**Background**

A rental firm hires out survey kits to national locust-control teams. The teams look for swarms and green vegetation across open desert, far from roads and mains power. The firm needs a fixed-wing survey drone with its own bungee launcher. Kits pass from crew to crew, are loaded roughly and are mended in the field.

**Goals**

- Carry a 0.4 kg payload: two cameras looking down and a computer.
- Fly a 70 km survey route in about 80 minutes on one charge.
- Take off from loose sand with no runway, vehicle or outside power, and land on open sand or gravel.
- Leave the launcher at no less than 1.1 times the slowest flying speed, in air of 40 °C.
- Be set up and launched by two people, with no hand force above 200 N.
- Need two separate actions to fire, both done from clear of the wings and propeller.
- Let a crew change a wing, a propeller blade or a scratched camera glass with hand tools.
- Remain usable after a shot fired by mistake with no aircraft aboard.

**Constraints**

- 100 kits a year, at a middle price.
- Aircraft no heavier than 5 kg; the whole kit no heavier than 25 kg.
- Span no more than 2.3 m, so that it can be handled beside a pick-up.
- No item longer than 2 m when packed for freight.
- The payload bears 12 g of steady launch acceleration.
- The aircraft runs on 14.8 V, to suit the firm's chargers, with 800 W of drive power for climbing and headwinds.
- Blown sand and dust, and air up to 40 °C.

Materials, processes and suppliers are open.

## Design

## What the route and the sand ask for

Seventy kilometres in 80 minutes is 14.6 m/s. A 14.8 V, 18 Ah pack holds 266 Wh and weighs 1.5 kg. Using 80 % of it leaves 160 W on average. With 20 W for electronics and half of the rest reaching the air, 70 W / 14.6 m/s = 4.8 N of drag is allowed. At 4.4 kg (43 N) the aircraft needs a lift-to-drag ratio of 9.

The planform is 0.87 m² with winglets, on a 2.03 m span. At a lift coefficient of 0.55 in hot air, the slowest speed is √(2 × 43 / (1.13 × 0.55 × 0.87)) = 12.6 m/s. I aim for a launch at 15 m/s.

## Choices that shape the kit

| Choice | Taken | Rejected, and why |
|---|---|---|
| Aircraft | Tailless wing, two elevons, pusher propeller | A tail 0.9 m behind the wing needs about 0.19 m²; it strikes the ground in belly landings and is one more item to pack |
| Shell | Moulded bead foam, 50 g/l, about 0.8 kg | Glass sandwich: 1.8 m² × 0.6 kg/m² = 1.1 kg, laid up by hand, and it cracks on gravel |
| Launch | Carriage on a 15° rail | A cord along the ground drags the belly over sand at first |
| Cord | Rope halves the pull and doubles the stroke | A direct cord working from 20 to 80 % stretch over 1,750 mm is 2.9 m slack and 5.2 m stretched, longer than the rail |
| Stopping | Oil dashpots | Rubber blocks throw the carriage back |

The tailless wing has a price: raised elevons trim it, which holds the lift coefficient near 0.55.

## Balancing without a tail

The pack sits in the nose, centred 148.5 mm aft of its tip, which puts the balance at 369 mm. The neutral point is estimated at 393 to 437 mm. A pack stop with four places, 8 mm apart, moves the balance back as far as 377 mm.

Body and wings are half shells with 5 mm walls. The belly is 10 mm thick where it lands and 14 mm round the launch hook. Carbon tubes of 12 and 8 mm join the wings.

## Getting 15 m/s out of 1.75 m

Two loops of 14 mm shock cord make four strands. Each pulls 515 N cocked and 270 N at the end, so the carriage feels 4 × 515 / 2 = 1,030 N, falling to 540 N.

- Stored over the run up to the buffers: 785 N × 1.67 m = 1,311 J.
- After 15 % loss in the cord and about 100 J of friction and climb: 1,014 J.
- Moving: 4.4 kg of aircraft, an estimated 4.1 kg of carriage and 0.3 kg of cord and block.
- Speed: √(2 × 1,014 / 8.8) = 15.2 m/s.
- Steady start: 1,030 × 0.85 / 8.8 = 100 m/s², or 10 g.

A push arm drives a hook under the belly. When the carriage stops, the arm falls forward 43° and its roller runs out of the hook. I estimate a first surge of 810 N. With the roller 343 mm above the pivot and the stop 30 mm above it, the stop takes 810 × 343 / 30 = 9.3 kN. The arm is 20 × 20 × 3 tube in 7075. Just above its root doublers it sees about 230 MPa, against a yield of 500.

The motor starts after release, so the blades are still while people are near.

## Stopping the carriage in 80 mm

The empty carriage brings ½ × 4.1 × 15.2² = 474 J, a mean of 5.9 kN over 80 mm, and the cords still pull with about 0.5 kN on top. Five dashpots share it. I size them for an estimated peak of 9 kN in a launch and 19 kN in an empty shot.

## A rail that parts and a foot that holds

The rail is 100 × 100 × 2 square tube, 2,875 mm long, opened into a lattice. It parts at 1,550 mm, where two folded angles splice it. The plain ends are welded on beyond the rollers' travel, because our router takes 1,250 mm. Four stakes pin the foot. The outer pair stands 192 mm from the inner one, about three stake widths, so that it has sand of its own.

## Torque, axis by axis

| Axis | Needs | Has |
|---|---|---|
| Elevon, ±20° | At 15.2 m/s, 0.2 × 141 Pa × 0.0345 m² × 0.103 m = 0.10 N m; at 35 m/s, which the hatches are held for, 0.53 N m | Servo: 0.2 rated, 0.6 peak, so the autopilot has to cut the throw as speed rises |
| Propeller, cruise | about 112 W at 5,000 rpm = 0.21 N m | Motor: 0.45 rated, 0.7 peak |
| Winch drum | 2,060 N × 26 mm = 54 N m | 12:1 worm, 160 mm crank: at most 60 N by hand |
| Rope pulleys | 2 × 1,030 N = 2.1 kN | 6202 bearing, 3.75 kN |

## Materials and processes at 100 a year

| Pieces | Material | Process, and what it asks |
|---|---|---|
| Body, hatches, wings, winglets, elevons | Foam | Moulded; halves part so that seats open toward the joint, hatch seats lean 5° |
| Tray, deck, root ribs | Plywood | Laser; flat, 3 mm |
| Nose cap, horns, fairings, grips, hinge blocks | PA12 | Printed from powder; no tools to pay for |
| Rail | Aluminium 6063-T6 | Sawn tube, routed; rounded window corners |
| Carriage plates, push arm, cradle arms and posts | Aluminium 7075-T6 | Laser or sawn, then drilled; top plate and cradle arms also milled |
| Brackets, fork, socket, leg wedges | Aluminium 6061-T6 | Milled |
| Splices, stake plate | Aluminium 5052-H32 | Laser; splices folded |
| Rollers, pulley, sheave | Acetal | Turned |
| Dashpots | 6061 bodies, brass glands and pistons, C45 rods, S235 liners | Turned, or sawn from tube |
| Pawl | Stainless steel 420 | Laser, hook hardened |

Bought: motor, servos, blades, pack, electronics except the power board, carbon tube, winch, cords, bearings, seals and cradle wheels.

## Leads that must part or stretch

Servo leads part at plugs in the wing roots as a wing slides off. The satellite receiver sits in the front hatch, so its lead has 400 mm of slack. Two hoses run from the pitot probe to the airspeed sensor. Pack and motor leads are 12 AWG for 55 A.

## Building it and mending it

Glue the loaded tray and deck into the belly, and sleeves and firewall into the upper body. Join the halves, then add the nose cap, root ribs, motor and propeller. Each wing is closed round its spar and elevon, slides onto the joiners and is held by one M4 screw.

On the launcher, the cord set goes into the rear rail before the front length closes over it. Carriage, head, legs and cradle follow. New cords mean unrigging the rope and parting the rail.

Camera glasses go in from outside; each blade hangs on one bolt.

## Against the brief

| Target | Verdict |
|---|---|
| 0.4 kg payload | Met: cameras and computer weigh 0.32 kg, and another 0.08 kg still leaves the aircraft under 5 kg |
| 70 km in 80 minutes | To be tested; needs a lift-to-drag ratio of 9 |
| Take-off from loose sand | To be tested: four stakes hold an estimated 2,600 N against 1,100 N of recoil. Two would hold 1,300 N, too little with someone behind the foot; the second pair and its wider stake plate cost 1.5 kg. The carriage's stop then pushes the launcher ahead with up to 9 kN, more than the stakes hold, so it jolts forward; how far, and what foot and legs must bear, has to be worked out |
| Landing on sand or gravel | To be tested |
| 1.1 times slowest speed at 40 °C | By calculation 15.2 / 12.6 = 1.2 as drawn; to be worked out again with the heavier motor, its ballast and the stronger side plates, which all lower it |
| Hand force under 200 N | Met by calculation for firing and winding: 140 N on the lanyard, 60 N on the crank. Drawing the stakes out of the ground is to be tested, and so is the whole set-up and launch with two people |
| Two actions to fire, from clear | Met: a pin drawn from beyond the wing tip, then a lanyard behind the foot. A lanyard that only reached the end of the ground sheet would stop about 0.9 m behind the propeller, so it is 2 m longer: it lies folded on the sheet and is drawn out to 2.9 m. The propeller must stay still until release, so the autopilot has to be set to lock the throttle until it has felt the launch push begin and end, and the lock tried before anyone stands near an armed aircraft |
| Field changes | Blade: met. Camera glass: met, but it is glued in, so it takes a knife and contact adhesive. Wing: one screw, but the fit of a spare is to be tested, since sleeves and ribs are glued with each wing pushed home on its own body |
| Usable after an empty shot | Missed on paper, and still to be tested. The carriage reaches about 21 m/s, past the seals' 15, and a corner of each side plate may yield; inspect after one. It needs stronger side plates, worked out for the 19 kN, whose weight costs launch speed. Stock rod seals and wipers end at about 15 m/s, so their maker must clear them for single strokes at 25 m/s, to leave a margin over the 21 |
| Aircraft 5 kg, kit 25 kg | Met as drawn: 4.4 and about 22.6 kg; the new motor, ballast and side plates are still to be weighed |
| Span 2.3 m | Met: 2.03 m |
| Packed length 2 m | Met: 1.66 m with the splices left on, once the rope is unrigged and the cords are let down |
| 12 g steady | Met by calculation: 10 g; the first surge is about 19 g for a moment, to be tested on the payload |
| 14.8 V, 800 W | 14.8 V met; 800 W missed for headwinds. It is there in bursts only, as power drawn from the pack: at 8,000 rpm the motor's peak 0.7 N m is 586 W at the shaft, and its lasting 0.45 N m is 377 W. Headwinds outlast a burst, so it takes a motor that can draw 800 W lastingly, and ballast in the nose against its weight, since the pack can go no further forward. The motor's size, cooling and mount, and the ballast's weight and place, have to be worked out together |
| Dust, rough loading and 40 °C | To be tested |
| Middle price | Not costed: pieces, moulds and labour have to be priced for 100 kits a year |

Other weak spots are still open:

- A normal launch already runs the dashpot seals 0.2 m/s over their rating, so it too needs the seals cleared for 25 m/s.
- The foam between the camera windows is about 6 mm wide at the outside and stretches most in a launch. Its stress under the 810 N surge has to be worked out, and the windows moved apart if it is too high.
- The aircraft may pitch nose-down as it leaves the cradle. Whether 12° of raised elevon catches it has to be worked out.
- The lowest estimate of stability leaves 24 mm between balance and neutral point, and 16 mm with the pack in its rearmost place. The neutral point has to be found more closely before the rear places are used.

Dummy launches come before the first flight.

The stronger motor with its ballast, the stronger side plates and seals cleared for 25 m/s are still missing from the model that follows, and no kit is released without them.

design.py (build123d, millimetres) builds the pieces and their assembly, and ends with product, the parts list, where each made piece names the folder of its shop programs. Its other words: bodies: what moves as one, the first standing still; joins: how the copies of a body hold; joints: a tree, each at 0 in the pose drawn; stops: copies that meet at the end of a range; loops: pins that close a linkage; couples: gears, screws, belts and cables; followers: pushed along until they touch; springs: their two ends; cables: drawn only; order: each copy with the way it comes from, and how far; show: about six seconds of the product at work; beside: lies by the product; yearly: how many are made in a year; spec: the ratings, loads, sizes and flows of such a product; drives: what moves each axis; tools: tool points with their payload; balances: it walks, flies, swims or balances; unit: two parts of one bought reducer or screw. Part 1 of 5:

FILE: design.py
import functools
import math

from build123d import *


CUT = Mode.SUBTRACT
HANDS = (1, -1)  # right, left
UP, DOWN, AHEAD, AFT, RIGHT, LEFT = (0, 0, 1), (0, 0, -1), (0, 1, 0), (0, -1, 0), (1, 0, 0), (-1, 0, 0)
PITCH = {2: 0.4, 3: 0.5, 4: 0.7, 5: 0.8, 6: 1, 8: 1.25, 12: 0.75, 25: 1}  # ISO metric coarse; M12 and M25 are the fine threads of panel switches and glands
CORE = {3: 2.5, 4: 3.3, 5: 4.2, 6: 5}
THROUGH = 2.5  # a tap's run past a through hole
LEAD = 0.5  # lead-in at the mouth of a thread, seat or slot
CLEAR = {3: 3.4, 4: 4.5, 5: 5.5, 6: 6.6, 8: 8.2}  # ISO 273, but closer for M8


def sin(angle):
    return math.sin(math.radians(angle))


def cos(angle):
    return math.cos(math.radians(angle))


def tan(angle):
    return math.tan(math.radians(angle))


def aim(at, way):
    """A place whose z points that way."""
    return Plane(origin=at, z_dir=way).location


def facing(hand):
    """Turns a piece that is even fore and aft round for the left side."""
    return Rot(0, 0, 90 - 90 * hand)


# ---------------------------------------------------------------- features

def slab(x0, x1, y0, y1, z0, z1, mode=Mode.ADD):
    with Locations(((x0 + x1) / 2, (y0 + y1) / 2, (z0 + z1) / 2)):
        Box(abs(x1 - x0), abs(y1 - y0), abs(z1 - z0), mode=mode)


def peg(d, z0, z1, at=(0, 0), mode=Mode.ADD):
    with Locations((*at, (z0 + z1) / 2)):
        Cylinder(d / 2, abs(z1 - z0), mode=mode)


def rod(d, at, way, length, mode=Mode.ADD):
    with Locations(aim(at, way) * Pos(0, 0, length / 2)):
        Cylinder(d / 2, length, mode=mode)


def shape(points, r=0):
    """A polygon with its corners rounded to r, or to a corner's own third number."""
    with BuildSketch() as sketch:
        Polygon(*[p[:2] for p in points], align=None)
        for p in points:
            if radius := p[2] if len(p) > 2 else r:
                fillet(sketch.vertices().sort_by_distance((*p[:2], 0))[0], radius)
    return sketch.sketch


def oblong(x0, x1, y0, y1, r=0):
    return shape([(x0, y0), (x1, y0), (x1, y1), (x0, y1)], r)


def disc(d, at=(0, 0)):
    with BuildSketch() as sketch:
        with Locations(at):
            Circle(d / 2)
    return sketch.sketch


def strip(a, b, width):
    with BuildSketch() as sketch:
        with Locations(((a[0] + b[0]) / 2, (a[1] + b[1]) / 2)):
            SlotCenterToCenter(math.dist(a, b), width, rotation=math.degrees(math.atan2(b[1] - a[1], b[0] - a[0])))
    return sketch.sketch


def prism(sketch, z0, z1, mode=Mode.ADD, taper=0):
    extrude(sketch.moved(Pos(0, 0, z0)), amount=abs(z1 - z0), dir=UP if z1 > z0 else DOWN, taper=taper, mode=mode)


def turned(profile, mode=Mode.ADD):
    """Revolves (radius, z) corners about z."""
    revolve(shape(profile).moved(Rot(90, 0, 0)), Axis.Z, mode=mode)


def plain(at, way, d, depth):
    return {"at": at, "along": way, "d": d, "depth": depth}


def tapped(at, way, m, depth):
    return {"at": at, "along": way, "d": CORE[m], "depth": depth + 3 * PITCH[m], "tap": m, "tap_depth": depth, "countersink": m + 2 * min(LEAD, m / 10)}


def reamed(at, way, d, depth):
    return {"at": at, "along": way, "d": round(d - 0.2, 1) if d < 13 else math.floor(4 * (d - 0.2)) / 4, "depth": depth, "ream": d, "countersink": round(d + 2 * LEAD, 1)}


def seated(at, way, d, depth):
    return {**plain(at, way, d, depth), "countersink": d + 2 * LEAD}


def drill(holes):
    """Jig-drilled holes, each ending in the drill's point."""
    for hole in holes:
        r, depth = hole.get("ream", hole["d"]) / 2, hole["depth"]
        wide = hole.get("tap", 2 * r) / 2
        rim = hole.get("countersink", 2 * wide) / 2
        mouth = [(rim, -2), *([(rim, 0), (wide, rim - wide)] if rim > wide else []), *([(wide, hole["tap_depth"]), (r, hole["tap_depth"])] if "tap" in hole else [])]
        with BuildPart(mode=Mode.PRIVATE) as tool:
            turned([(0, -2), *mouth, (r, depth), (0, depth + r / tan(59))])
        add(tool.part.moved(aim(hole["at"], hole["along"])), mode=CUT)


def slot_section(width, floor, mouth):
    """A slot along x, with a lead-in on both flanks."""
    flank = [(width / 2, floor), (width / 2, mouth - LEAD), (width / 2 + LEAD, mouth)]
    return Plane.YZ * shape(flank + [(-y, z) for y, z in flank[::-1]])


def plate(outline, thickness, holes=()):
    with BuildPart() as part:
        prism(outline, 0, thickness)
        drill(holes)
    return part.part


def other_hand(piece):
    with BuildPart() as part:
        add(mirror(piece, Plane.YZ, mode=Mode.PRIVATE))
    return part.part


# ---------------------------------------------------------------- standard parts

def hexagon(across, z0, z1, mode=Mode.ADD):
    with BuildSketch() as sketch:
        RegularPolygon(across / 2, 6, major_radius=False)
    prism(sketch.sketch, z0, z1, mode)


@functools.cache
def cap_screw(d, length):  # ISO 4762
    r, key = {3: (2.75, 2.5), 4: (3.5, 3), 5: (4.25, 4), 6: (5, 5)}[d]
    with BuildPart() as screw:
        turned([(0, -length), (0.38 * d, -length), (d / 2, 0.12 * d - length), (d / 2, 0), (r, 0), (r, 0.9 * d), (0.9 * r, d), (0, d)])
        hexagon(key, 0.45 * d, d, CUT)
    return screw.part


@functools.cache
def button_screw(d, length):  # ISO 7380
    r, key = {3: (2.85, 2), 4: (3.8, 2.5), 5: (4.75, 3), 6: (5.25, 4)}[d]
    with BuildPart() as screw:
        turned([(0, -length), (0.38 * d, -length), (d / 2, 0.12 * d - length), (d / 2, 0), (r, 0), (r, 0.08 * d), (0.85 * r, 0.3 * d), (0.5 * r, 0.55 * d), (0, 0.55 * d)])
        hexagon(key, 0.2 * d, d, CUT)
    return screw.part


def flanged_screw(length):  # ISO 7380-2, M6
    with BuildPart() as screw:
        turned([(0, -length), (2.3, -length), (3, 0.7 - length), (3, 0), (6.8, 0), (6.8, 1.2), (5, 1.2), (4.2, 2.5), (3, 3.3), (0, 3.3)])
        hexagon(4, 1.2, 4, CUT)
    return screw.part


def tapping_screw(length):  # 2.2 pan head
    with BuildPart() as screw:
        turned([(0, -length), (0.2, -length), (1.1, 1.8 - length), (1.1, 0), (2.1, 0), (2.1, 1), (1.4, 1.8), (0, 1.8)])
        slab(-1.1, 1.1, -0.25, 0.25, 0.9, 2, CUT)
        slab(-0.25, 0.25, -1.1, 1.1, 0.9, 2, CUT)
    return screw.part


@functools.cache
def nut(d, nylon=True):  # ISO 10511; without the insert ISO 4032
    across, high, over = {2: (4, 1.6, 3), 3: (5.5, 2.4, 4), 4: (7, 3.2, 5), 5: (8, 4.7, 6.2), 6: (10, 5.2, 7), 8: (13, 6.8, 9.2)}[d]
    with BuildPart() as part:
        hexagon(across, 0, high)
        if nylon:
            turned([(0, high), (0.47 * across, high), (0.4 * across, over), (0, over)])
        peg(d, 0, over, mode=CUT)
    return part.part


def thumb_screw(d, length):  # DIN 464
    head, disc_t, high = {4: (16, 3.5, 9.5), 5: (20, 4, 11.5)}[d]
    with BuildPart() as screw:
        turned([(0, -length), (d / 2, -length), (d / 2, 0), (d, 0), (d, high - disc_t), (head / 2, high - disc_t), (head / 2, high - 0.5), (head / 2 - 0.5, high), (0, high)])
    return screw.part


def shaft_circlip():  # DIN 471, 12 x 1
    with BuildSketch() as ring:
        add(disc(14.4, (0, 0.35)))
        for hand in HANDS:
            add(oblong(hand * 1.65, hand * 5.05, -8.3, -3.5, 0.5))
            add(disc(1.7, (hand * 3.35, -6.6)), mode=CUT)
        Circle(5.75, mode=CUT)
        add(oblong(-1.65, 1.65, -9, 0), mode=CUT)
    return plate(ring.sketch, 1)


def bore_circlip():  # DIN 472, 35 x 1.5
    with BuildSketch() as ring:
        Circle(18.5)
        add(disc(31.6, (0, -0.7)) - oblong(-10, 10, -19, -11.5), mode=CUT)
        add(oblong(-4, 4, -20, 0), mode=CUT)
        for hand in HANDS:
            add(disc(2.5, (hand * 6.9, -14)), mode=CUT)
    return plate(ring.sketch, 1.5)


def hexagon_screw(length):  # ISO 4017, M6
    with BuildPart() as screw:
        turned([(0, -length), (2.4, -length), (3, 0.6 - length), (3, 0), (0, 0)])
        hexagon(10, 0, 4)
    return screw.part


def shoulder_screw(d, length):  # ISO 7379, from the shoulder's end
    m, reach, head, high, key = {6: (5, 9.5, 10, 4.5, 3), 8: (6, 11, 13, 5.5, 4)}[d]
    with BuildPart() as screw:
        turned([(0, -reach), (m / 2, -reach), (m / 2, 0), (d / 2, 0), (d / 2, length), (head / 2, length), (head / 2, length + high), (0, length + high)])
        hexagon(key, length + 2, length + high, CUT)
    return screw.part


def standoff():  # M3 x 6, male and female
    with BuildPart() as part:
        hexagon(5.5, 0, 6)
        peg(3, -6, 0)
        peg(3, 1.5, 6, mode=CUT)
    return part.part


def clinch_nut():  # M6
    with BuildPart() as part:
        turned([(3, -0.9), (4.35, -0.9), (4.35, 0), (5.5, 0), (5.5, 4), (3, 4)])
    return part.part


def tube(outside, bore, length, start=0):
    with BuildPart() as part:
        peg(outside, start, start + length)
        if bore:
            peg(bore, start, start + length, mode=CUT)
    return part.part


def threaded_rod(d, length):
    return tube(d, 0, length, -length)


def dowel(d, length):  # ISO 2338
    with BuildPart() as part:
        turned([(0, 0), (0.4 * d, 0), (d / 2, d / 10), (d / 2, length - d / 10), (0.4 * d, length), (0, length)])
    return part.part


# ================================================================ AIRCRAFT
# x to the right, y ahead, z up from the chord plane. A station is a distance aft of the nose.
# The aircraft weighs 4.4 kg and balances at station 369. The pack's stop has four places, to trim it aft as far as station 377.

FOAM_DENSITY = 50  # g/l as moulded
CHORD_STEPS = (0, 0.01, 0.04, 0.1, 0.2, 0.32, 0.46, 0.6, 0.74, 0.87, 1)
WING_SHAPE = (0, 0.22, 0.46, 0.72, 0.93, 1, 0.93, 0.75, 0.51, 0.26, 0)
HULL_SHAPE = (0, 0.25, 0.51, 0.77, 0.95, 1, 0.97, 0.88, 0.76, 0.59, 0)
EDGE = 1.7  # half of the trailing edge's land
# x, leading edge, trailing edge, height above, depth below, share of the hull's shape, half land, chord's z
BODY_ROWS = [(0, 0, 815, 75, 88, 1, EDGE, 0), (39, 6, 808, 72, 86, 1, EDGE, 0), (78, 28, 780, 63, 77, 0.9, EDGE, 0), (117, 70, 748, 49, 58, 0.6, EDGE, 0),
             (156, 124, 728, 36, 37, 0.25, EDGE, 0), (195, 172, 718, 30, 26, 0.05, EDGE, 0), (247, 216, 716, 27, 24, 0, EDGE, 0)]
WING_ROWS = [(250, 218, 716, 27, 24, 0, EDGE, 0), (325, 263, 728, 25, 23, 0, EDGE, 0), (400, 308, 746, 23, 21, 0, EDGE, 0), (740, 513, 826, 15, 15, 0, EDGE, 0), (905, 612, 858, 12, 12, 0, EDGE, 0)]
WINGLET_ROWS = [WING_ROWS[-1], (928, 630, 872, 12, 12, 0, 2.2, -3), (950, 664, 898, 12, 12, 0, 2.8, -16), (970, 714, 938, 11, 11, 0, 3.2, -39), (993, 784, 992, 9, 9, 0, 3.9, -70), (1003, 816, 1022, 7, 7, 0, 4.2, -85), (1010, 846, 1028, 5, 5, 0, 4.4, -91)]
ROOT, TIP, RIB_T, DIHEDRAL = WING_ROWS[0][0], WING_ROWS[-1][0], 3, 2.5
CAP_END, TAIL = 62, 835
BOOM = [(0, 600), (44, 600), (50, 690), (50, 760), (48, TAIL, 6), (0, TAIL)]  # radius, station
DRAFT = 1.5
BODY_WALL, WING_WALL, LEDGE_T = 5, 5, 7
SKID, SKID_WALL, WING_RIBS, WING_RIB_T = (66, 110, 430), 10, [(335, 410), (560, 800), (700, 800)], 6  # half width, stations; x, station of the end
GIRDLE, GIRDLE_BELOW, GIRDLE_ABOVE = (215, 240, 450), 14, 8  # half width, stations; the walls that take the hook's load to the main joiner and the root ribs
BELLY_EDGE = [(95, 50), (117, 86), (156, 142), (195, 188), (260, 238), (260, 640), (150, 665), (100, 715), (60, 730)]
BODY_ROOM = [(46, 50), (46, 82), (108, 100), (156, 160), (195, 205), (270, 263), (270, 626), (150, 652), (94, 703), (40, 721)]
PANEL_EDGE = [(240, 225), (915, 631), (915, 795), (240, 627)]
WING_ROOM = [(235, 237), (860, 613), (860, 740), (382, 620), (382, 564), (235, 564)]
SEAT, LEDGE, HATCH_GAP, HATCH_DRAFT = 28, 18, 0.6, 5
FRONT_HATCH, REAR_HATCH = (125, 222, 495), (80, 650, 535)  # half width, centre of the round end, square end
MAGNET_D, MAGNET_T = 6, 2  # 5 N a pair: unlatched, a hatch lifts with 17 N at its grip
HATCH_TONGUE_W, HATCH_TONGUE_REACH, HATCH_TILT = 30, 6, 6  # the front hatch hooks under the ledge at its nose
FRONT_MAGNETS = [(hand * (FRONT_HATCH[0] - LEDGE / 2), -s) for s in (260, 460) for hand in HANDS]
REAR_MAGNETS = [(hand * (REAR_HATCH[0] - LEDGE / 2), -s) for s in (560, 645) for hand in HANDS]
BOSS_AT, BOSS_D, BOSS_H = (0, -145, 56), 78, 50
SCOOP_AT, SCOOP_R, SCOOP_L = (0, -603, 38), 50, 112
GRIP_W, GRIP_L, GRIP_H, GRIPS = 28, 48, 13, [(0, -445, 59), (0, -565, 51)]
GRIP_PLACES = [Pos(*at) * facing(way) for at, way in zip(GRIPS, HANDS)]  # -y points to the bridge between the hatches
# Under each grip a sprung bolt shoots into a keeper in the bridge. At 35 m/s the air pulls 25 N on the front one.
LATCH_W, LATCH_CASE, LATCH_FITTING, BOLT_D, BOLT_TIP, BOLT_THROW, KNOB_Y, KNOB_D = 10, (-30, 4), 16, 4, -39, 9, -15, 6  # along the grip
KEEPER_W, KEEPER_FLANGE, KEEPER_LIP = 12, (40, 2), 5
OUTLET = (66, 94, -692, -634)  # one each side of the belly; with the motor's ring they are 1.9 times the scoop's mouth
DIP_W, DIP = 34, [(192, 62), (305, 76)]  # the ramped hollow behind the boss: station, floor
DECK_SEAM = [(80, 627), (120, 627), (120, 614), (120, 728)]
SEAM_W, SEAM_DEEP = 2, 1
SWITCH_AT, SWITCH_PLATE, SWITCH_FLOOR = (-135, -646, 9), (22, 68), 13  # on the left deck
BUTTON_AT, BUTTON_D, BUTTON_L = (SWITCH_AT[0], -627, SWITCH_FLOOR), 12, 15
MAIN_JOINER, REAR_JOINER = (420, 12, 480), (575, 8, 370)  # station, tube, reach of its sleeve
SLEEVE_WALL, GLUE = 1, 0.1
SPAR, SPAR_D = [(425, 449), (850, 697)], 8
SPAR_ROOT, LINK_WALL, LINK_WEB = 405, 1.8, 6  # from here to the main sleeve's end a link ties the spar to it
TENON = (TIP - 30, 660, 760, 4)  # inner end, stations, half thickness
LOCK_S, LOCK_X, TONGUE_W, TONGUE_T, LOCK_TOP = 470, 234, 16, 8, 10
PLUG_S, PLUG_W, PLUG_T, PLUG_L = 525, 20, 9, 14
PITOT_TIP, PITOT_D, PITOT_L, PITOT_DROOP = Vector(-160, -34, -31), 12, 170, 5
PROBE_OUT, STATIC_AT = 45, 16  # the probe's head stands ahead of the sleeve, with its static ports four diameters behind the tip
PITOT_WAY = Vector(0, -cos(PITOT_DROOP), sin(PITOT_DROOP))
PITOT_HOLES = [plain(tuple(PITOT_TIP + PITOT_WAY * 80), tuple(PITOT_WAY), PITOT_D + GLUE, PITOT_L - 80)]
FIREWALL_S, FIREWALL_T, TUNNEL_D, THROAT_D = 771, 5, 68, 52

ELEVON_FROM, ELEVON_TO, ELEVON_GAP, HINGE_S, HINGE_SWEEP = 400, 740, 2.5, 643, 14
ELEVON_NOSE, ELEVON_BEVEL, THROW, LAUNCH_TRIM = 4, 24, 20, 12
HINGE_L = (ELEVON_TO - ELEVON_FROM) / cos(HINGE_SWEEP)
HINGE_PIN_D, HINGE_PIN_L, HINGE_PIN_IN = 3, 40, 24
ELEVON_SPAR, ELEVON_SPAR_D = [(14, -22, -3.5), (346, -22, -3.5)], 6  # glued into a groove underneath
LINK_U, SERVO_V, ARM_R = 108, 88, 28  # along the hinge, ahead of it, and the arm's and horn's length
SERVO_L, SERVO_W, SERVO_T, SERVO_LUG = 35, 30, 10, 19
SERVO_AT = (LINK_U - 3 - SERVO_L / 2, SERVO_V - 7)
FRAME_AT, FRAME_Z = (SERVO_AT[0] + 3, SERVO_AT[1]), -9
FRAME_SIZE, FRAME_T, WINDOW_SIZE, COVER_SIZE, COVER_T = (72, 76), 2, (46, 48), (62, 66), 1.5
BAY_TOP, SERVO_PLUG_AT = 7, (SERVO_AT[0] - 13, SERVO_AT[1] + 20)
COVER_SCREWS = [(a * 27, b * 29) for a in HANDS for b in HANDS]
FAIRING_R, FAIRING_SEAT, FAIRING_SKIRT, FAIRING_NOSE, FAIRING_TAIL = 14, 12, 12, 34, 16
HORN_BASE, HORN_SEAT = (-7, 7, -34, -10), 3
CLEVIS_L, CLEVIS_PIN, PUSHROD_L = 20, 1.5, 60

PLY = 3
TRAY_Z, DECK_Z = -48, -33  # undersides of the battery tray and the avionics deck
TRAY_HALF, TRAY_END = 106, 410
PACK, PACK_S, STRAPS, STRAP_W, STRAP_T = (77, 193, 52), 148.5, (125, 190), 20, 1.5
PACK_STOP, PACK_STOP_PEG, PACK_PLAY = (60, 43, 10), 20, 4.5
STOP_BASE, STOP_LIP, TRIM_HOLES, BLIND_NUT = 4, 6, (13, 21, 29, 37), (5.5, 15)  # the holes lie behind the stop's face
PACK_STOP_S = PACK_S + PACK[1] / 2 + 0.2
STOP_NUTS = [(hand * PACK_STOP_PEG, -PACK_STOP_S - TRIM_HOLES[-1]) for hand in HANDS]
HOOK_PIN, HOOK_T, PUSH_ROLLER_D = (0, -272, -99), 4, 12
HOOK_LEAN, HOOK_LIP = 55, 10  # of the face that is pushed, and its reach under the roller's axis
HOOK_TENONS, HOOK_FRONT, HOOK_BLADE, HOOK_KEEL_Z = [(156, 174), (256, 276), (308, 328)], 150, (250, 336), -72
CAMERA_S, CAMERA_X, WINDOW_D, WINDOW_Z = 368, 24, 36, -70
CAMERAS = [(-CAMERA_X, 42, 36, 24, 32), (CAMERA_X, 30, 30, 16, 21)]  # x, width, height, lens, screw square
DAMPERS, DAMPER_H, CAMERA_PLATE_T = [(hand * 54, -CAMERA_S + y) for y in (30, -30) for hand in HANDS], 8, 2
COMPUTER_AT, COMPUTER_FEET = (75, -232), [(a * 24, b * 48) for a in HANDS for b in HANDS]
BOARD_AT, BOARD_SIZE, BOARD_T, BOARD_LIFT = (0, -588), (100, 70), 1.6, 6  # under the rear hatch
BOARD_HOLES = [(a * 45, b * 30) for a in HANDS for b in HANDS]
BOARD_PADS = {"pack +": (-20, 28), "pack -": (-32, 28), "drive +": (-20, -28), "drive -": (-32, -28), "autopilot": (6, 29), "outputs": (28, 29),
              "right servo": (44, 14), "left servo": (44, 1), "computer": (44, -13), "throttle": (28, -30)}

TAIL_AT = Plane(origin=(0, -TAIL, 0), x_dir=UP, z_dir=AFT).location  # z runs aft along the shaft
MOUNT_Z, MOUNT_T, MOUNT_R, MOTOR_HOLES_R = FIREWALL_S + FIREWALL_T - TAIL, 3, 28, 12.5
MOTOR_Z, MOTOR_D, SHAFT_D = MOUNT_Z + MOUNT_T, 42, 5
CROSS = [(1, 0), (0, 1), (-1, 0), (0, -1)]
PHASES = [(18 * cos(a), 18 * sin(a)) for a in (45, 135, 315)]
COLLET_L, COLLET_D, COLLET_CONE, COLLET_MOUTH, COLLET_BORE, COLLET_THREAD, SLIT_W, SLIT_L = 36, 8, 10, 11, 14.5, 18, 1, 12  # the bore ends short of the thread
SPINNER_D, SPINNER_TIP, SPINNER_NOSE, SPIGOT_D, SPIGOT_H, BACK_Z = 45, 50, 5, 40.8, 2.5, 2
SPINNER_FLOOR, SPINNER_SEAT = COLLET_L + 0.2, 44
YOKE_Z, YOKE_W, YOKE_H, PIVOT_R, BLADE_ROOT, STOP_T = 10, 14, 8, 27, 8, 0.8
PROP_PITCH, FOLD = 203, 90  # 13 x 8 inches
BLADE_ROWS = [(3, 7, 5.5), (12, 9, 5.5), (26, 19, 4.6), (48, 28, 3.6), (76, 29, 2.8), (105, 23, 2.2), (128, 14, 1.6), (138, 5, 1)]  # from the pivot, chord, thickness


def tilt(hand):
    """The plane of a wing: turned up about its root."""
    return Pos(hand * ROOT, 0, 0) * Rot(0, -hand * DIHEDRAL, 0) * Pos(-hand * ROOT, 0, 0)


def hinge(hand=1):
    """In a wing's plane: x along the elevon's hinge, y ahead of it."""
    return Pos(hand * ELEVON_FROM, -HINGE_S, 0) * Rot(0, 0, -hand * HINGE_SWEEP)


def between(rows, x):
    """The row at x, on curves through the given rows that never overshoot them."""
    rates = [[(v - u) / (b[0] - a[0]) for u, v in zip(a, b)] for a, b in zip(rows, rows[1:])]
    slopes = [rates[0], *([2 * p * q / (p + q) if p * q > 0 else 0 for p, q in zip(a, b)] for a, b in zip(rates, rates[1:])), rates[-1]]
    k = max([0] + [i for i in range(len(rows) - 1) if rows[i][0] <= x])
    h = rows[k + 1][0] - rows[k][0]
    t = (x - rows[k][0]) / h
    return [(1 + 2 * t) * (1 - t) ** 2 * a + t * (1 - t) ** 2 * h * p + t * t * (3 - 2 * t) * b + t * t * (t - 1) * h * q for a, b, p, q in zip(rows[k], rows[k + 1], slopes[k], slopes[k + 1])]


def airfoil(row):
    x, front, rear, top, bottom, full, land, z = row
    upper, lower = (Edge.make_spline([Vector(x, -front - t * (rear - front), z + side * (high * (w + full * (h - w)) + land * t * t)) for t, w, h in zip(CHORD_STEPS, WING_SHAPE, HULL_SHAPE)],
                                     parameters=[math.sqrt(t) for t in CHORD_STEPS]) for side, high in ((1, top), (-1, bottom)))
    return Wire([upper, Edge.make_line(upper @ 1, lower @ 1), lower])


def stations(rows, count):
    return [between(rows, rows[0][0] + (rows[-1][0] - rows[0][0]) * k / count) for k in range(count + 1)]


def lofted(rows, count):
    return Solid.make_loft([airfoil(row) for row in stations(rows, count)])


def plan(points, r=0):
    return shape([(x, -s) for x, s in points], r)


def both_sides(points):
    return points + [(-x, s) for x, s in reversed(points)]


def trimmed(skin, outline, z0, z1, lift=0):
    """What lies of the skin, lifted, inside an outline."""
    with BuildPart() as part:
        prism(outline, z0, z1)
        add(skin.moved(Pos(0, 0, lift)), mode=Mode.INTERSECT)
    return part.part


def seams(skin, lines):
    with BuildPart() as part:
        for a, b in zip(lines[::2], lines[1::2]):
            prism(strip((a[0], -a[1]), (b[0], -b[1]), SEAM_W), 1, 90)
        add(skin.moved(Pos(0, 0, -SEAM_DEEP)), mode=CUT)
    return part.part


def groove(a, b, d, side):
    """A round seat for a tube from a to b in the half on that side, open toward the other half."""
    along = Vector(b) - Vector(a)
    with BuildPart() as part:
        with BuildSketch(Plane(origin=a, z_dir=along, x_dir=Vector(UP).cross(along))):
            Circle(d / 2 + GLUE / 2)
            with Locations((0, -side * 6)):
                Rectangle(d + GLUE, 12)
        extrude(amount=along.length)
    return part.part


def sleeve_z(joiner):
    return joiner[1] / 2 + SLEEVE_WALL + GLUE


def sleeve_groove(joiner, x0, x1, side):
    return groove((x0, -joiner[0], sleeve_z(joiner)), (x1, -joiner[0], sleeve_z(joiner)), joiner[1] + 2 * SLEEVE_WALL, side)


def moulding(blank, *hollows):
    with BuildPart() as part:
        add(blank)
        for hollow in hollows:
            add(hollow, mode=CUT)
    return part.part


# ---------------------------------------------------------------- centre body

@functools.cache
def whole_skin():
    with BuildPart() as skin:
        add(lofted([(-row[0], *row[1:]) for row in BODY_ROWS[:0:-1]] + BODY_ROWS, 20))
        revolve(shape([(p[0], -p[1], *p[2:]) for p in BOOM]).moved(Rot(0, 90, 0)), Axis.Y)
    return skin.part


@functools.cache
def body_skin():
    return trimmed(whole_skin(), oblong(-300, 300, -900, -CAP_END), -120, 120)


def hatch_outline(hatch, inset=0):
    half, centre, end = hatch
    way = math.copysign(1, end - centre)
    with BuildSketch() as sketch:
        add(shape([(inset - half, -centre), (half - inset, -centre), (half - inset, way * inset - end, max(12 - inset, 5)), (inset - half, way * inset - end, max(12 - inset, 5))]))
        add(disc(2 * (half - inset), (0, -centre)))
    return sketch.sketch


def body_room():
    with BuildSketch() as room:
        add(plan(both_sides(BODY_ROOM), 8))
        for hand in HANDS:
            for (s, d, _), inner in ((MAIN_JOINER, 110), (REAR_JOINER, 84)):
                add(oblong(hand * inner, hand * 300, -s - d / 2 - 7, -s + d / 2 + 7, 4), mode=CUT)
    return room.sketch


def girdle_outline():
    return oblong(-GIRDLE[0], GIRDLE[0], -GIRDLE[2], -GIRDLE[1], 20)


@functools.cache
def motor_tunnel():
    with BuildPart() as tunnel:
        rod(TUNNEL_D, (0, -FIREWALL_S, 0), AFT, 130)
        rod(THROAT_D, (0, -FIREWALL_S, 0), AHEAD, 58)
    return tunnel.part


KEEPER_ENDS = [grip[1] + way * LATCH_CASE[0] for way, grip in zip(HANDS, GRIPS)]


def keeper_outline(slot=False):
    """Through the bridge from one latch's nose to the other's; its ends lean like the hatches' seats."""
    corners = []
    for way, y, grip in zip(HANDS, KEEPER_ENDS, GRIPS):
        top = grip[2] - LATCH_W / 2 + KEEPER_LIP
        end = [(y, SEAT - LEDGE_T - 1), (y, top + GLUE)] if slot else [(y - way * GLUE, SEAT - LEDGE_T), (y - way * GLUE, SEAT), (y - way * (GLUE + (top - SEAT) * tan(HATCH_DRAFT)), top)]
        corners += end[::way]
    return Plane.YZ * shape(corners)


def make_hatch_keeper():
    """Its flange bears on the underside of the bridge."""
    front, rear, under = KEEPER_ENDS[0] - GLUE, KEEPER_ENDS[1] + GLUE, SEAT - LEDGE_T
    with BuildPart() as keeper:
        extrude(keeper_outline(), amount=KEEPER_W / 2, both=True)
        prism(oblong(-KEEPER_FLANGE[0] / 2, KEEPER_FLANGE[0] / 2, rear, front, 4), under - KEEPER_FLANGE[1], under)
        extrude(Plane.YZ * oblong(rear + 5, front - 5, under + 3, under + 19, 4), amount=KEEPER_W, both=True, mode=CUT)
        for place in GRIP_PLACES:
            rod(BOLT_D + 0.5, (place * Pos(0, BOLT_TIP - 2, -LATCH_W / 2)).position, (place * Pos(*AHEAD)).position - place.position, 12, CUT)
    return keeper.part


@functools.cache
def body_hollows():
    """From above, and from below."""
    with BuildPart() as seats:
        for hatch in (FRONT_HATCH, REAR_HATCH):
            prism(hatch_outline(hatch), SEAT, 100, taper=-HATCH_DRAFT)
            prism(hatch_outline(hatch, LEDGE), SEAT, SEAT - LEDGE_T - 1)
        for at in FRONT_MAGNETS + REAR_MAGNETS:
            peg(MAGNET_D + GLUE, SEAT - MAGNET_T, SEAT, at)
        for hand in HANDS:
            peg(10, LOCK_TOP, 100, (hand * LOCK_X, -LOCK_S))  # key hole of the wing lock
        prism(centred(SWITCH_AT, SWITCH_PLATE, 3, GLUE), SWITCH_AT[2], 100)
        peg(BUTTON_D + 6, SWITCH_AT[2] - 6.5, SWITCH_AT[2], BUTTON_AT[:2])
    with BuildPart() as room:
        add(trimmed(whole_skin(), body_room() - girdle_outline(), -1, 100, -BODY_WALL))
        add(trimmed(whole_skin(), body_room() & girdle_outline(), -1, 100, -GIRDLE_ABOVE))
        for hatch in (FRONT_HATCH, REAR_HATCH):
            prism(hatch_outline(hatch, -LEDGE_T), SEAT - LEDGE_T, 100, CUT)
        slab(-87, 87, -FRONT_HATCH[2], -REAR_HATCH[2], SEAT - LEDGE_T, 100, CUT)  # the bridge between the hatches
        prism(centred(SWITCH_AT, SWITCH_PLATE, 6, 5), SWITCH_AT[2] - 6, 100, CUT)
    deck = [seams(whole_skin(), [(hand * x, s) for x, s in DECK_SEAM]) for hand in HANDS]
    belly = plate(plan(both_sides(BELLY_EDGE), 8), 120).moved(Pos(0, 0, -120))
    with BuildPart() as slot:
        extrude(keeper_outline(slot=True), amount=KEEPER_W / 2 + GLUE, both=True)
    return [seats.part, *deck], [belly, room.part, slot.part, *(sleeve_groove(joiner, -260, 260, 1) for joiner in (MAIN_JOINER, REAR_JOINER))]


def make_body():
    above, below = body_hollows()
    return moulding(body_skin(), *above, *below, motor_tunnel())


def belly_blank():
    with BuildPart() as blank:
        add(trimmed(body_skin(), plan(both_sides(BELLY_EDGE), 8), -120, 0))
        add(groove(PITOT_TIP + PITOT_WAY * 132, PITOT_TIP + PITOT_WAY * 165, PITOT_D + 7, -1))  # blister round the pitot tube
    return blank.part


@functools.cache
def belly_hollows():
    with BuildPart() as room:
        skid = oblong(-SKID[0], SKID[0], -SKID[2], -SKID[1], 20)  # thicker where it lands
        add(trimmed(whole_skin(), body_room() - skid - girdle_outline(), -120, 1, BODY_WALL))
        add(trimmed(whole_skin(), skid - girdle_outline(), -120, 1, SKID_WALL))
        add(trimmed(whole_skin(), body_room() & girdle_outline(), -120, 1, GIRDLE_BELOW))
        prism(oblong(-TRAY_HALF - 1, TRAY_HALF + 1, -TRAY_END - 1, -GIRDLE[1], 8), TRAY_Z, 1)  # the tray's rear corners are bedded in the girdle
        for hand in HANDS:
            prism(oblong(hand * 69, hand * 77, -405, -180, 2), -120, TRAY_Z, CUT)  # bearers of the tray
            prism(oblong(hand * 56, hand * 64, -640, -445, 2), -120, DECK_Z, CUT)  # bearers of the deck
        prism(oblong(-9, 9, -HOOK_BLADE[1] - 10, 8 - HOOK_FRONT, 3), -120, TRAY_Z, CUT)  # keel round the hook
        slab(-HOOK_T / 2 - GLUE, HOOK_T / 2 + GLUE, 0.2 - HOOK_BLADE[0], 0.2 - HOOK_FRONT, HOOK_KEEL_Z - 0.2, TRAY_Z + 1)
        slab(-12, 12, -STRAPS[1] - 12, 12 - STRAPS[1], TRAY_Z - 3, TRAY_Z + 1)  # way of the strap
        prism(oblong(-36, 36, -80, -72, 2), -120, TRAY_Z, CUT)  # bearer under the pack's nose
        prism(oblong(PITOT_TIP.X - 40, PITOT_TIP.X + 12, -200, -100, 3), -120, 2, CUT)  # seat of the pitot tube
        prism(oblong(-52, 52, -CAMERA_S - 27, -CAMERA_S + 27, 10), -120, WINDOW_Z + 5, CUT)
    with BuildPart() as openings:
        for hand in HANDS:  # the windows go in from outside, so a scratched one can be changed
            prism(disc(WINDOW_D + 0.4, (hand * CAMERA_X, -CAMERA_S)), WINDOW_Z + 2, -100, taper=-8)
            peg(WINDOW_D - 8, WINDOW_Z + 2, WINDOW_Z + 5.5, (hand * CAMERA_X, -CAMERA_S))
            prism(oblong(hand * OUTLET[0], hand * OUTLET[1], *OUTLET[2:], 8), -60, -15, taper=DRAFT)
        slab(-HOOK_T / 2 - GLUE, HOOK_T / 2 + GLUE, -HOOK_BLADE[1] - 0.2, 0.2 - HOOK_BLADE[0], -100, TRAY_Z + 1)
    tunnel = groove((0, -FIREWALL_S + 58, 0), (0, -740, 0), THROAT_D - GLUE, -1)
    return [room.part, tunnel], [openings.part]


def make_belly():
    above, below = belly_hollows()
    with BuildPart() as belly:
        add(moulding(belly_blank(), *above, *below))
        drill(PITOT_HOLES)
    return belly.part


def hatch_flanks(hatch):
    with BuildPart() as flanks:
        prism(hatch_outline(hatch, HATCH_GAP), SEAT, 100, taper=-HATCH_DRAFT)
    return flanks.part


def hatch_blank(hatch):
    with BuildPart() as blank:
        add(hatch_flanks(hatch))
        add(whole_skin(), mode=Mode.INTERSECT)
    return blank.part


def grip_outline(grow=0):
    return oblong(-GRIP_W / 2 - grow, GRIP_W / 2 + grow, -GRIP_L / 2 - grow, GRIP_L / 2 + grow, 4)


def latch_room(place):
    """The pocket under a grip, long enough to lower the latch in and push it home; the tunnel for its nose and the keeper; and the pad round the pocket."""
    half, wide, floor, end = LATCH_W / 2 + GLUE, KEEPER_W / 2 + HATCH_GAP, -LATCH_W - GLUE, LATCH_CASE[1] + LATCH_FITTING + 1
    pocket = plate(oblong(-half, half, -GRIP_L / 2, end), 1 - floor).moved(Pos(0, 0, floor))
    tunnel = plate(oblong(-half, half, LATCH_CASE[0], -GRIP_L / 2) + oblong(-wide, wide, LATCH_CASE[0] - 2 * LEDGE, LATCH_CASE[0] + 1), place.position.Z - SEAT + GLUE).moved(Pos(0, 0, SEAT - place.position.Z))
    bed = plate(oblong(-half - BODY_WALL, half + BODY_WALL, -GRIP_L / 2, GRIP_L / 2 + 6), 60).moved(Pos(0, 0, floor - BODY_WALL))
    return [part.moved(place) for part in (pocket, tunnel, bed)]


def front_hatch_hollows():
    pocket, tunnel, bed = latch_room(GRIP_PLACES[0])
    with BuildPart() as seats:
        peg(BOSS_D + 2 * GLUE, BOSS_AT[2], 100, BOSS_AT[:2])
        peg(10, 40, BOSS_AT[2], BOSS_AT[:2])  # the antenna's lead
        prism(grip_outline(GLUE).moved(Pos(*GRIPS[0][:2])), GRIPS[0][2], 100)
        extrude(Plane.YZ * shape([(-DIP[0][0], DIP[0][1]), (-DIP[1][0], DIP[1][1]), (-DIP[1][0], 100), (-DIP[0][0], 100)]), amount=DIP_W / 2, both=True)
    with BuildPart() as room:
        add(trimmed(whole_skin(), hatch_outline(FRONT_HATCH, LEDGE), SEAT - 1, 100, -BODY_WALL))
        peg(BOSS_D + 12, BOSS_AT[2] - 6, 100, BOSS_AT[:2], CUT)
        prism(oblong(-DIP_W / 2 - 6, DIP_W / 2 + 6, -DIP[1][0] - 6, BOSS_AT[1], 6), DIP[0][1] - 6, 100, CUT)
        prism(grip_outline(10).moved(Pos(*GRIPS[0][:2])), GRIPS[0][2] - 6, 100, CUT)
        add(bed, mode=CUT)
        for at in FRONT_MAGNETS:
            peg(MAGNET_D + GLUE, SEAT - 1, SEAT + MAGNET_T, at)
    return [seats.part, pocket], [room.part, tunnel]


def make_front_hatch():
    above, below = front_hatch_hollows()
    return moulding(hatch_blank(FRONT_HATCH), *above, *below)


def make_hatch_tongue():
    """About the inner edge of the ledge, at the hatch's seat; its foot is glued under the antenna's pad."""
    top, toe = BOSS_AT[2] - 6 - SEAT, -LEDGE_T - 0.2
    side = [(-1.5, top), (-21, top), (-21, top - 2), (-5.5, top - 6, 3), (-5.5, toe - 3, 3), (HATCH_TONGUE_REACH, toe - 3), (HATCH_TONGUE_REACH, toe - 1.5), (2, toe), (-1.5, toe)]
    with BuildPart() as tongue:
        extrude(Plane.YZ * shape(side), amount=HATCH_TONGUE_W / 2, both=True)
    return tongue.part


def dome_outline(r, nose, tail=0, half=False):
    """Half an ellipse toward +y, and a straight length behind it."""
    with BuildSketch() as sketch:
        Ellipse(nose, r, rotation=90)
        add(oblong(-r - 1, r + 1, -nose - 1, 0), mode=CUT)
        if tail:
            add(oblong(-r, r, -tail, 0))
        if half:
            add(oblong(-r - 1, 0, -tail - 1, nose + 1), mode=CUT)
    return sketch.sketch


def dome(r, nose, tail=0, mode=Mode.ADD, lift=0):
    revolve(dome_outline(r, nose, tail, True).moved(Pos(0, 0, lift)), Axis((0, 0, lift), AFT), 180, mode=mode)


def rear_hatch_hollows():
    mouth = Pos(*SCOOP_AT[:2]) * Rot(0, 0, 180)
    pocket, tunnel, bed = latch_room(GRIP_PLACES[1])
    with BuildPart() as seats:
        prism(dome_outline(SCOOP_R + GLUE, SCOOP_L + GLUE, GLUE).moved(mouth), SCOOP_AT[2], 100)
        prism(dome_outline(SCOOP_R - 8, SCOOP_L - 14).moved(Pos(0, -4) * mouth), SEAT - 0.5, SCOOP_AT[2])  # cooling air
        prism(grip_outline(GLUE).moved(Pos(*GRIPS[1][:2])), GRIPS[1][2], 100)
    with BuildPart() as room:
        prism(oblong(-58, 58, -594, -548, 6), SEAT - 1, GRIPS[1][2] - 8, taper=DRAFT)
        add(bed, mode=CUT)
        for at in REAR_MAGNETS:
            peg(MAGNET_D + GLUE, SEAT - 1, SEAT + MAGNET_T, at)
    return [seats.part, pocket], [room.part, tunnel]


def make_rear_hatch():
    above, below = rear_hatch_hollows()
    return moulding(hatch_blank(REAR_HATCH), *above, *below)


def make_nose_cap():
    outside = trimmed(whole_skin(), oblong(-200, 200, -CAP_END, 10), -120, 120)
    inside = trimmed(scale(outside, 0.97, about=(0, -CAP_END, 0)), oblong(-200, 200, 2 - CAP_END, 10), -120, 120)
    with BuildPart() as cap:
        add(outside)
        add(inside, mode=CUT)
        with BuildSketch(Plane.XZ.offset(CAP_END)):  # leaves a flange for the glue
            with Locations((0, -4)):
                Ellipse(82, 42)
            add(oblong(-43, 43, TRAY_Z - 1, 20, 4))
        extrude(amount=-2.5, mode=CUT)
        face = PACK_S - PACK[1] / 2 - PACK_PLAY  # a rib and a pad stop the pack on landing
        add(trimmed(outside, oblong(-1.5, 1.5, 1 - face, 10), -28, -8))
        slab(-20, 20, -face, 2 - face, -34, -2)
    return cap.part


def make_antenna_boss():
    r = BOSS_D / 2
    with BuildPart() as boss:
        turned([(0, 0), (r, 0), (r, 13, 8), (15, 27, 12), (11.5, BOSS_H, 6), (0, BOSS_H)])
        turned([(0, 0), (r - 5, 0), (r - 2, 3), (r - 2, 11.5, 7), (13.3, 25.7, 12), (10, BOSS_H - 2, 4), (0, BOSS_H - 2)], CUT)
    return boss.part


def make_scoop():
    with BuildPart() as scoop:
        dome(SCOOP_R, SCOOP_L)
        dome(SCOOP_R - 1.6, SCOOP_L - 1.6, mode=CUT, lift=0)
        prism(dome_outline(SCOOP_R - 1, SCOOP_L - 1) - dome_outline(SCOOP_R - 7, SCOOP_L - 7), 0, 1.6)  # flange for the glue
    return scoop.part


def make_grip():
    with BuildPart() as grip:
        prism(grip_outline(), 0, GRIP_H)
        chamfer(grip.edges().group_by(Axis.Z)[-1], 1)
        prism(oblong(-10, 10, -20, 12, 4), 2, GRIP_H, CUT)
        prism(oblong(-10, 10, 0, 21, 4), 2, GRIP_H - 2.5, CUT)  # a finger hooks under here
        prism(strip((0, KNOB_Y), (0, KNOB_Y + BOLT_THROW), KNOB_D + 0.8), 0, 2, CUT)
    return grip.part

def hatch_latch():
    """In its grip's frame. The spring lies inside it."""
    with BuildPart() as case:
        slab(-LATCH_W / 2, LATCH_W / 2, *LATCH_CASE, -LATCH_W, 0)
        rod(BOLT_D + 0.1, (0, LATCH_CASE[0], -LATCH_W / 2), AHEAD, LATCH_CASE[1] - LATCH_CASE[0] - 1.5, CUT)
        prism(strip((0, KNOB_Y), (0, KNOB_Y + BOLT_THROW), KNOB_D / 2 + 0.1), -LATCH_W / 2, 0, CUT)
    return case.part


def hatch_bolt():
    length = KNOB_Y + 6 - BOLT_TIP
    with BuildPart(mode=Mode.PRIVATE) as pin:
        turned([(0, 0), (0.8, 0), (BOLT_D / 2, 2), (BOLT_D / 2, length), (0, length)])
    with BuildPart() as bolt:
        add(pin.part.moved(aim((0, BOLT_TIP, -LATCH_W / 2), AHEAD)))
        peg(KNOB_D / 2, -LATCH_W / 2, 3, (0, KNOB_Y))
        peg(KNOB_D, 3, GRIP_H - 3, (0, KNOB_Y))
    return bolt.part


def make_switch_plate():
    """Flush with the deck; the arming button lies in a well at its front."""
    with BuildPart() as part:
        add(trimmed(whole_skin(), centred(SWITCH_AT, SWITCH_PLATE, 3), SWITCH_AT[2], 100))
        prism(centred(BUTTON_AT, (18, 26), 4), SWITCH_FLOOR, 100, CUT)
        peg(BUTTON_D + 0.3, 0, SWITCH_FLOOR, BUTTON_AT[:2], CUT)
    return part.part


def arming_button():
    with BuildPart() as button:
        turned([(0, -BUTTON_L), (BUTTON_D / 2, -BUTTON_L), (BUTTON_D / 2, 0), (7, 0), (7, 1.5), (4.5, 1.5), (4.5, 4, 1), (0, 4)])
    return button.part


def panel_nut():  # M12 x 0.75
    with BuildPart() as part:
        hexagon(14, -3, 0)
        peg(BUTTON_D, -3, 0, mode=CUT)
    return part.part


def make_pitot_sleeve():
    return tube(PITOT_D, 6, PITOT_L)


def pitot_probe():
    with BuildPart() as probe:
        turned([(0.5, -PROBE_OUT), (1, -PROBE_OUT), (2, 2 - PROBE_OUT), (2, -4), (2.95, 0), (2.95, PITOT_L + 0.5), (5, PITOT_L + 0.5), (5, PITOT_L + 8), (0.5, PITOT_L + 8)])
        add(tube(2.8, 1.8, PROBE_OUT + PITOT_L - 6, STATIC_AT - PROBE_OUT - 2), mode=CUT)  # the static passage surrounds the total one
        for x, y in CROSS:
            rod(0.8, (1.1 * x, 1.1 * y, STATIC_AT - PROBE_OUT), (x, y, 0), 2, CUT)
    return probe.part


# ---------------------------------------------------------------- wings

@functools.cache
def wing_skin():
    return lofted(WING_ROWS, 9)


@functools.cache
def wing_blank():
    with BuildPart() as part:
        add(wing_skin())
        with Locations(tilt(1).inverse()):
            slab(ROOT - 30, ROOT + RIB_T, -900, 0, -60, 60, CUT)
    return part.part


def centred(at, size, r, grow=0):
    return oblong(at[0] - size[0] / 2 - grow, at[0] + size[0] / 2 + grow, at[1] - size[1] / 2 - grow, at[1] + size[1] / 2 + grow, r)


def wing_room():
    s, d, reach = MAIN_JOINER
    with BuildSketch() as room:
        add(plan(WING_ROOM, 5))
        add(shape([(200, -s + d), (reach + 60, -s + d), (reach + 60, -s - 95), (SPAR_ROOT - 10, -s - 32), (SPAR_ROOT - 30, -s - d), (200, -s - d)]), mode=CUT)
        add(strip((SPAR[0][0], -SPAR[0][1]), (SPAR[1][0] + 60, -SPAR[1][1] - 35), SPAR_D + 10), mode=CUT)
        add(oblong(FRAME_AT[0] - 42, FRAME_AT[0] + 42, 0, FRAME_AT[1] + 70, 5).moved(hinge()), mode=CUT)
        for x, end in WING_RIBS:
            add(oblong(x - WING_RIB_T / 2, x + WING_RIB_T / 2, -end - 5, 0), mode=CUT)
    return room.sketch


def fairing_outline(grow=0):
    return dome_outline(FAIRING_R + grow, FAIRING_NOSE + grow, FAIRING_TAIL + grow)


def on_spar(x):
    (x0, s0), (x1, s1) = SPAR
    return Vector(x, -s0 - (s1 - s0) * (x - x0) / (x1 - x0), 0)


def link_collars(grow=0):
    """In the wing's plane, round the main sleeve and round the spar: both ends, and the bore."""
    s, d, reach = MAIN_JOINER
    sleeve = [(tilt(1).inverse() * Pos(x, -s, sleeve_z(MAIN_JOINER))).position for x in (SPAR_ROOT - grow, reach + grow)]
    return [(*sleeve, d + 2 * SLEEVE_WALL + 0.3), (on_spar(SPAR_ROOT - grow), on_spar(reach + grow), SPAR_D + 0.3)]


def link_web(grow=0):
    (a, b, _), (c, d, _) = link_collars(grow)
    return shape([(p.X, p.Y) for p in (a, b, d, c)])


@functools.cache
def make_right_spar_link():
    with BuildPart() as link:
        prism(link_web(-0.5), -LINK_WEB / 2, LINK_WEB / 2)
        for a, b, bore in link_collars():
            rod(bore + 2 * LINK_WALL, a, b - a, (b - a).length)
        for a, b, bore in link_collars():
            rod(bore, a - (b - a).normalized(), b - a, (b - a).length + 2, CUT)
    return link.part


def make_left_spar_link():
    return other_hand(make_right_spar_link())


def wing_seats(side):
    """What both halves of a wing have: seats for sleeves, spar, link, hinge blocks and the winglet's tenon."""
    with BuildPart() as pockets:
        prism(oblong(TENON[0] - GLUE, TIP + 5, -TENON[2] - GLUE, -TENON[1] + GLUE), -side, side * (TENON[3] + GLUE))
        prism(link_web(0.2), -side, side * (LINK_WEB / 2 + GLUE))
        with Locations(hinge()):
            for u0, u1 in ((-15.1, 6), (HINGE_L - 6, HINGE_L + 15.1)):
                slab(u0, u1, -10.1, 10.1, -side, side * 5)
    sleeves = [sleeve_groove(joiner, ROOT - 10, joiner[2] + 0.5, side).moved(tilt(1).inverse()) for joiner in (MAIN_JOINER, REAR_JOINER)]
    collars = [groove(a, b, bore + 2 * LINK_WALL + GLUE, side) for a, b, bore in link_collars(0.4)]
    return [pockets.part, *sleeves, *collars, groove(on_spar(SPAR_ROOT + 1), on_spar(SPAR[1][0]), SPAR_D, side)]


def elevon_bay():
    ahead = (ELEVON_NOSE + 1.2) / cos(HINGE_SWEEP)
    return plate(plan([(ELEVON_FROM, HINGE_S - ahead), (ELEVON_TO, HINGE_S - ahead + HINGE_L * sin(HINGE_SWEEP)), (ELEVON_TO, 880), (ELEVON_FROM, 880)]), 120).moved(Pos(0, 0, -60))


@functools.cache
def wing_hollows():
    with BuildPart() as seat:
        prism(fairing_outline(GLUE).moved(Pos(LINK_U, SERVO_V)), FAIRING_SEAT, 60)
        prism(oblong(LINK_U - 5, LINK_U + 5, SERVO_V - 13, SERVO_V + 13, 2), 6, FAIRING_SEAT)
    with BuildPart() as bay:
        prism(centred(FRAME_AT, WINDOW_SIZE, 4, 3), -1, BAY_TOP)
        slab(FRAME_AT[0] - 50, FRAME_AT[0], SERVO_PLUG_AT[1] - 5, SERVO_PLUG_AT[1] + 5, -1, BAY_TOP)  # way of the servo's lead
    panel = plate(plan(PANEL_EDGE), 60).moved(Pos(0, 0, -60))
    above = [seat.part.moved(hinge()), seams(wing_skin(), SPAR), elevon_bay()]
    return above, [panel, trimmed(wing_skin(), wing_room(), -1, 60, -WING_WALL), bay.part.moved(hinge()), *wing_seats(1)]


@functools.cache
def make_right_wing():
    above, below = wing_hollows()
    return moulding(wing_blank(), *above, *below)


def make_left_wing():
    return other_hand(make_right_wing())


def panel_blank():
    return trimmed(wing_skin(), plan(PANEL_EDGE) & oblong(ROOT + RIB_T + 0.1, 1000, -900, 0), -60, 0)


@functools.cache
def panel_hollows():
    frame = plate(centred(FRAME_AT, FRAME_SIZE, 4, 0.2), 12).moved(hinge() * Pos(0, 0, FRAME_Z))
    window = plate(centred(FRAME_AT, COVER_SIZE, 4, 0.5), 40).moved(hinge() * Pos(0, 0, FRAME_Z - 39))
    return [trimmed(wing_skin(), wing_room(), -60, 1, WING_WALL), frame, *wing_seats(-1)], [window, elevon_bay()]


@functools.cache
def make_right_panel():
    above, below = panel_hollows()
    return moulding(panel_blank(), *above, *below)


def make_left_panel():
    return other_hand(make_right_panel())


@functools.cache
def make_right_winglet():
    with BuildPart() as winglet:
        add(lofted(WINGLET_ROWS, 15))
        slab(TENON[0], TIP, -TENON[2], -TENON[1], -TENON[3], TENON[3])
    return winglet.part


def make_left_winglet():
    return other_hand(make_right_winglet())


def elevon_holes(hand=1):
    ends = ((ELEVON_GAP / cos(HINGE_SWEEP), 1), (HINGE_L - ELEVON_GAP / cos(HINGE_SWEEP), -1))
    return [plain(tuple((hinge(hand) * Pos(hand * u, 0, 0)).position), (way * hand * cos(HINGE_SWEEP), -way * sin(HINGE_SWEEP), 0), HINGE_PIN_D + 0.05, HINGE_PIN_IN + 1) for u, way in ends]


@functools.cache
def elevon_blank():
    point, back = ELEVON_NOSE / cos(ELEVON_BEVEL), 30 * tan(ELEVON_BEVEL)
    with BuildPart() as elevon:
        extrude(hinge() * Pos(-40, 0, 0) * (Plane.YZ * shape([(point, 0, ELEVON_NOSE), (point - back, 30), (-160, 30), (-160, -30), (point - back, -30)])), amount=HINGE_L + 100)
        slab(ELEVON_FROM + ELEVON_GAP, ELEVON_TO - ELEVON_GAP, -900, -600, -40, 40, Mode.INTERSECT)
        add(wing_skin(), mode=Mode.INTERSECT)
        prism(oblong(*HORN_BASE, 4).moved(hinge() * Pos(LINK_U, 0)), HORN_SEAT, 30, CUT)
    return elevon.part


def elevon_groove():
    return groove(*ELEVON_SPAR, ELEVON_SPAR_D, 1).moved(hinge())


@functools.cache
def make_right_elevon():
    with BuildPart() as elevon:
        add(moulding(elevon_blank(), elevon_groove()))
        drill(elevon_holes())
    return elevon.part


def make_left_elevon():
    return other_hand(make_right_elevon())


def root_rib_outline():
    """x is the aircraft's y."""
    with BuildSketch() as rib:
        add(Plane.YZ.offset(ROOT).to_local_coords(Face(airfoil(WING_ROWS[0]))))
        for joiner in (MAIN_JOINER, REAR_JOINER):
            add(disc(joiner[1] + 2 * SLEEVE_WALL + GLUE, (-joiner[0], sleeve_z(joiner))), mode=CUT)  # the sleeves locate the rib, and the rib spaces them
        add(centred((-LOCK_S, 0), (TONGUE_W, TONGUE_T), 0, 0.3), mode=CUT)
        add(centred((-PLUG_S, 0), (PLUG_W, PLUG_T), 0, 0.1), mode=CUT)
        add(strip((-388, 1), (-275, 1), 28), mode=CUT)
        add(strip((-640, 0), (-600, 0), 10), mode=CUT)
    return rib.sketch


def make_root_rib():
    return plate(root_rib_outline(), RIB_T)


def make_lock_block():
    """About the lock screw."""
    face = ROOT - RIB_T - LOCK_X
    with BuildPart() as block:
        prism(oblong(-face, face, -12, 12, 2), -8, LOCK_TOP)
        slab(-face, face, -TONGUE_W / 2 - 0.3, TONGUE_W / 2 + 0.3, -TONGUE_T / 2 - 0.3, TONGUE_T / 2 + 0.3, CUT)
        peg(CLEAR[4], -8, LOCK_TOP, mode=CUT)
    return block.part


def make_lock_tongue():
    face = ROOT + RIB_T - LOCK_X
    with BuildPart() as tongue:
        slab(-10, face, -TONGUE_W / 2, TONGUE_W / 2, -TONGUE_T / 2, TONGUE_T / 2)
        chamfer(tongue.edges().group_by(Axis.X)[0], 1)
        slab(face, face + 4, -18, 18, -9, 9)
        peg(5, -TONGUE_T / 2, TONGUE_T / 2, mode=CUT)  # M4 heat-set insert
    return tongue.part


def root_connector(male):
    """Three poles; the halves meet at x = 0 as the wing slides home."""
    way = 1 if male else -1
    with BuildPart() as half:
        slab(0, way * PLUG_L, -PLUG_W / 2, PLUG_W / 2, -PLUG_T / 2, PLUG_T / 2)
        slab(way * RIB_T, way * (RIB_T + 1.5), -PLUG_W / 2 - 4, PLUG_W / 2 + 4, -PLUG_T / 2 - 2, PLUG_T / 2 + 2)
        with BuildPart(mode=Mode.PRIVATE) as contact:  # pointed pins find funnels
            turned([(0, 0), (0.75, 0), (0.75, 5), (0.2, 6), (0, 6)] if male else [(0, 0), (2, 0), (0.8, 2), (0.8, 6.5), (0, 6.5)])
        for y in (-5, 0, 5):
            add(contact.part.moved(aim((0, y, 0), LEFT)), mode=Mode.ADD if male else CUT)
    return half.part


# ---------------------------------------------------------------- elevon drives

def make_hinge_block():
    with BuildPart() as block:
        slab(-15, -3, -10, 10, -5, 5)
        rod(7, (-3, 0, 0), RIGHT, 4.4)
        rod(HINGE_PIN_D + 0.3, (-15, 0, 0), RIGHT, 20, CUT)
    return block.part


def make_horn():
    """About the hinge line."""
    with BuildPart() as horn:
        prism(oblong(*HORN_BASE, 4), HORN_SEAT, 11)
        with Locations((0, -18, 11)):
            Cone(6.5, 3, 11, align=(Align.CENTER, Align.CENTER, Align.MIN))
        extrude(Plane.YZ * shape([(-32, 10), (-11, 10), (7, ARM_R + 3.5, 3), (-12, ARM_R + 3.5, 6)]), amount=1, both=True)
        rod(CLEVIS_PIN + 0.25, (-5, 0, ARM_R), RIGHT, 10, CUT)
    return horn.part


def make_fairing():
    with BuildPart() as fairing:
        prism(fairing_outline(), 0, FAIRING_SKIRT)
        dome(FAIRING_R, FAIRING_NOSE, FAIRING_TAIL, lift=FAIRING_SKIRT)
        prism(dome_outline(FAIRING_R - 1.2, FAIRING_NOSE - 1.2, FAIRING_TAIL + 1), 1.2, FAIRING_SKIRT, CUT)
        dome(FAIRING_R - 1.2, FAIRING_NOSE - 1.2, FAIRING_TAIL + 1, CUT, FAIRING_SKIRT)
        prism(oblong(-6, 6, -FAIRING_TAIL - 5, 20, 3), 0, 1.2, CUT)
    return fairing.part


def make_servo_frame():
    with BuildPart() as frame:
        prism(centred((0, 0), FRAME_SIZE, 4) - centred((0, 0), WINDOW_SIZE, 3), 0, FRAME_T)
        for at in COVER_SCREWS:
            peg(6.5, 0, -FRAME_Z, at)
            peg(1.7, 0, -FRAME_Z, at, CUT)
    return frame.part


def make_servo_cover():
    with BuildPart() as cover:
        prism(centred((0, 0), COVER_SIZE, 4), -COVER_T, 0)
        for at in COVER_SCREWS:
            peg(2.5, -COVER_T, 0, at, CUT)
        for y in (-SERVO_LUG, SERVO_LUG):
            peg(6.5, 0, -FRAME_Z - 1, (SERVO_AT[0] - FRAME_AT[0], y))
            peg(1.7, -0.3, -FRAME_Z, (SERVO_AT[0] - FRAME_AT[0], y), CUT)
    return cover.part


def servo_case():
    """A 30 x 10 x 35 wing servo, about its middle; the shaft points to +x."""
    with BuildPart() as case:
        Box(SERVO_L, SERVO_W, SERVO_T)
        fillet(case.edges().filter_by(Axis.X), 1.5)
        prism(strip((0, -SERVO_LUG), (0, SERVO_LUG), 8), -1, 1)
        for y in (-SERVO_LUG, SERVO_LUG):
            peg(2.4, -1, 1, (0, y), CUT)
        rod(5.1, (SERVO_L / 2, SERVO_V - SERVO_AT[1], 0), LEFT, 8, CUT)
    return case.part


def servo_output():
    with BuildPart() as output:
        rod(5, (-10.9, 0, 0), RIGHT, 10)
        rod(8, (-2.8, 0, 0), RIGHT, 3.8)
        extrude(Plane.YZ * shape([(-3.5, 0), (3.5, 0), (2.6, ARM_R + 2.6, 2), (-2.6, ARM_R + 2.6, 2)]), amount=1, both=True)
        rod(CLEVIS_PIN + 0.1, (-2, 0, ARM_R), RIGHT, 4, CUT)
    return output.part


def clevis():
    """The pin lies along x at the origin; the rod enters from +y."""
    with BuildPart() as part:
        slab(-3, 3, -2.5, 12, -2.2, 2.2)
        rod(4.4, (0, 12, 0), AHEAD, CLEVIS_L - 12)
        slab(-1.15, 1.15, -3, 10, -3, 3, CUT)
        rod(CLEVIS_PIN, (-3, 0, 0), RIGHT, 6, CUT)
        rod(2, (0, CLEVIS_L, 0), AFT, 8, CUT)
    return part.part
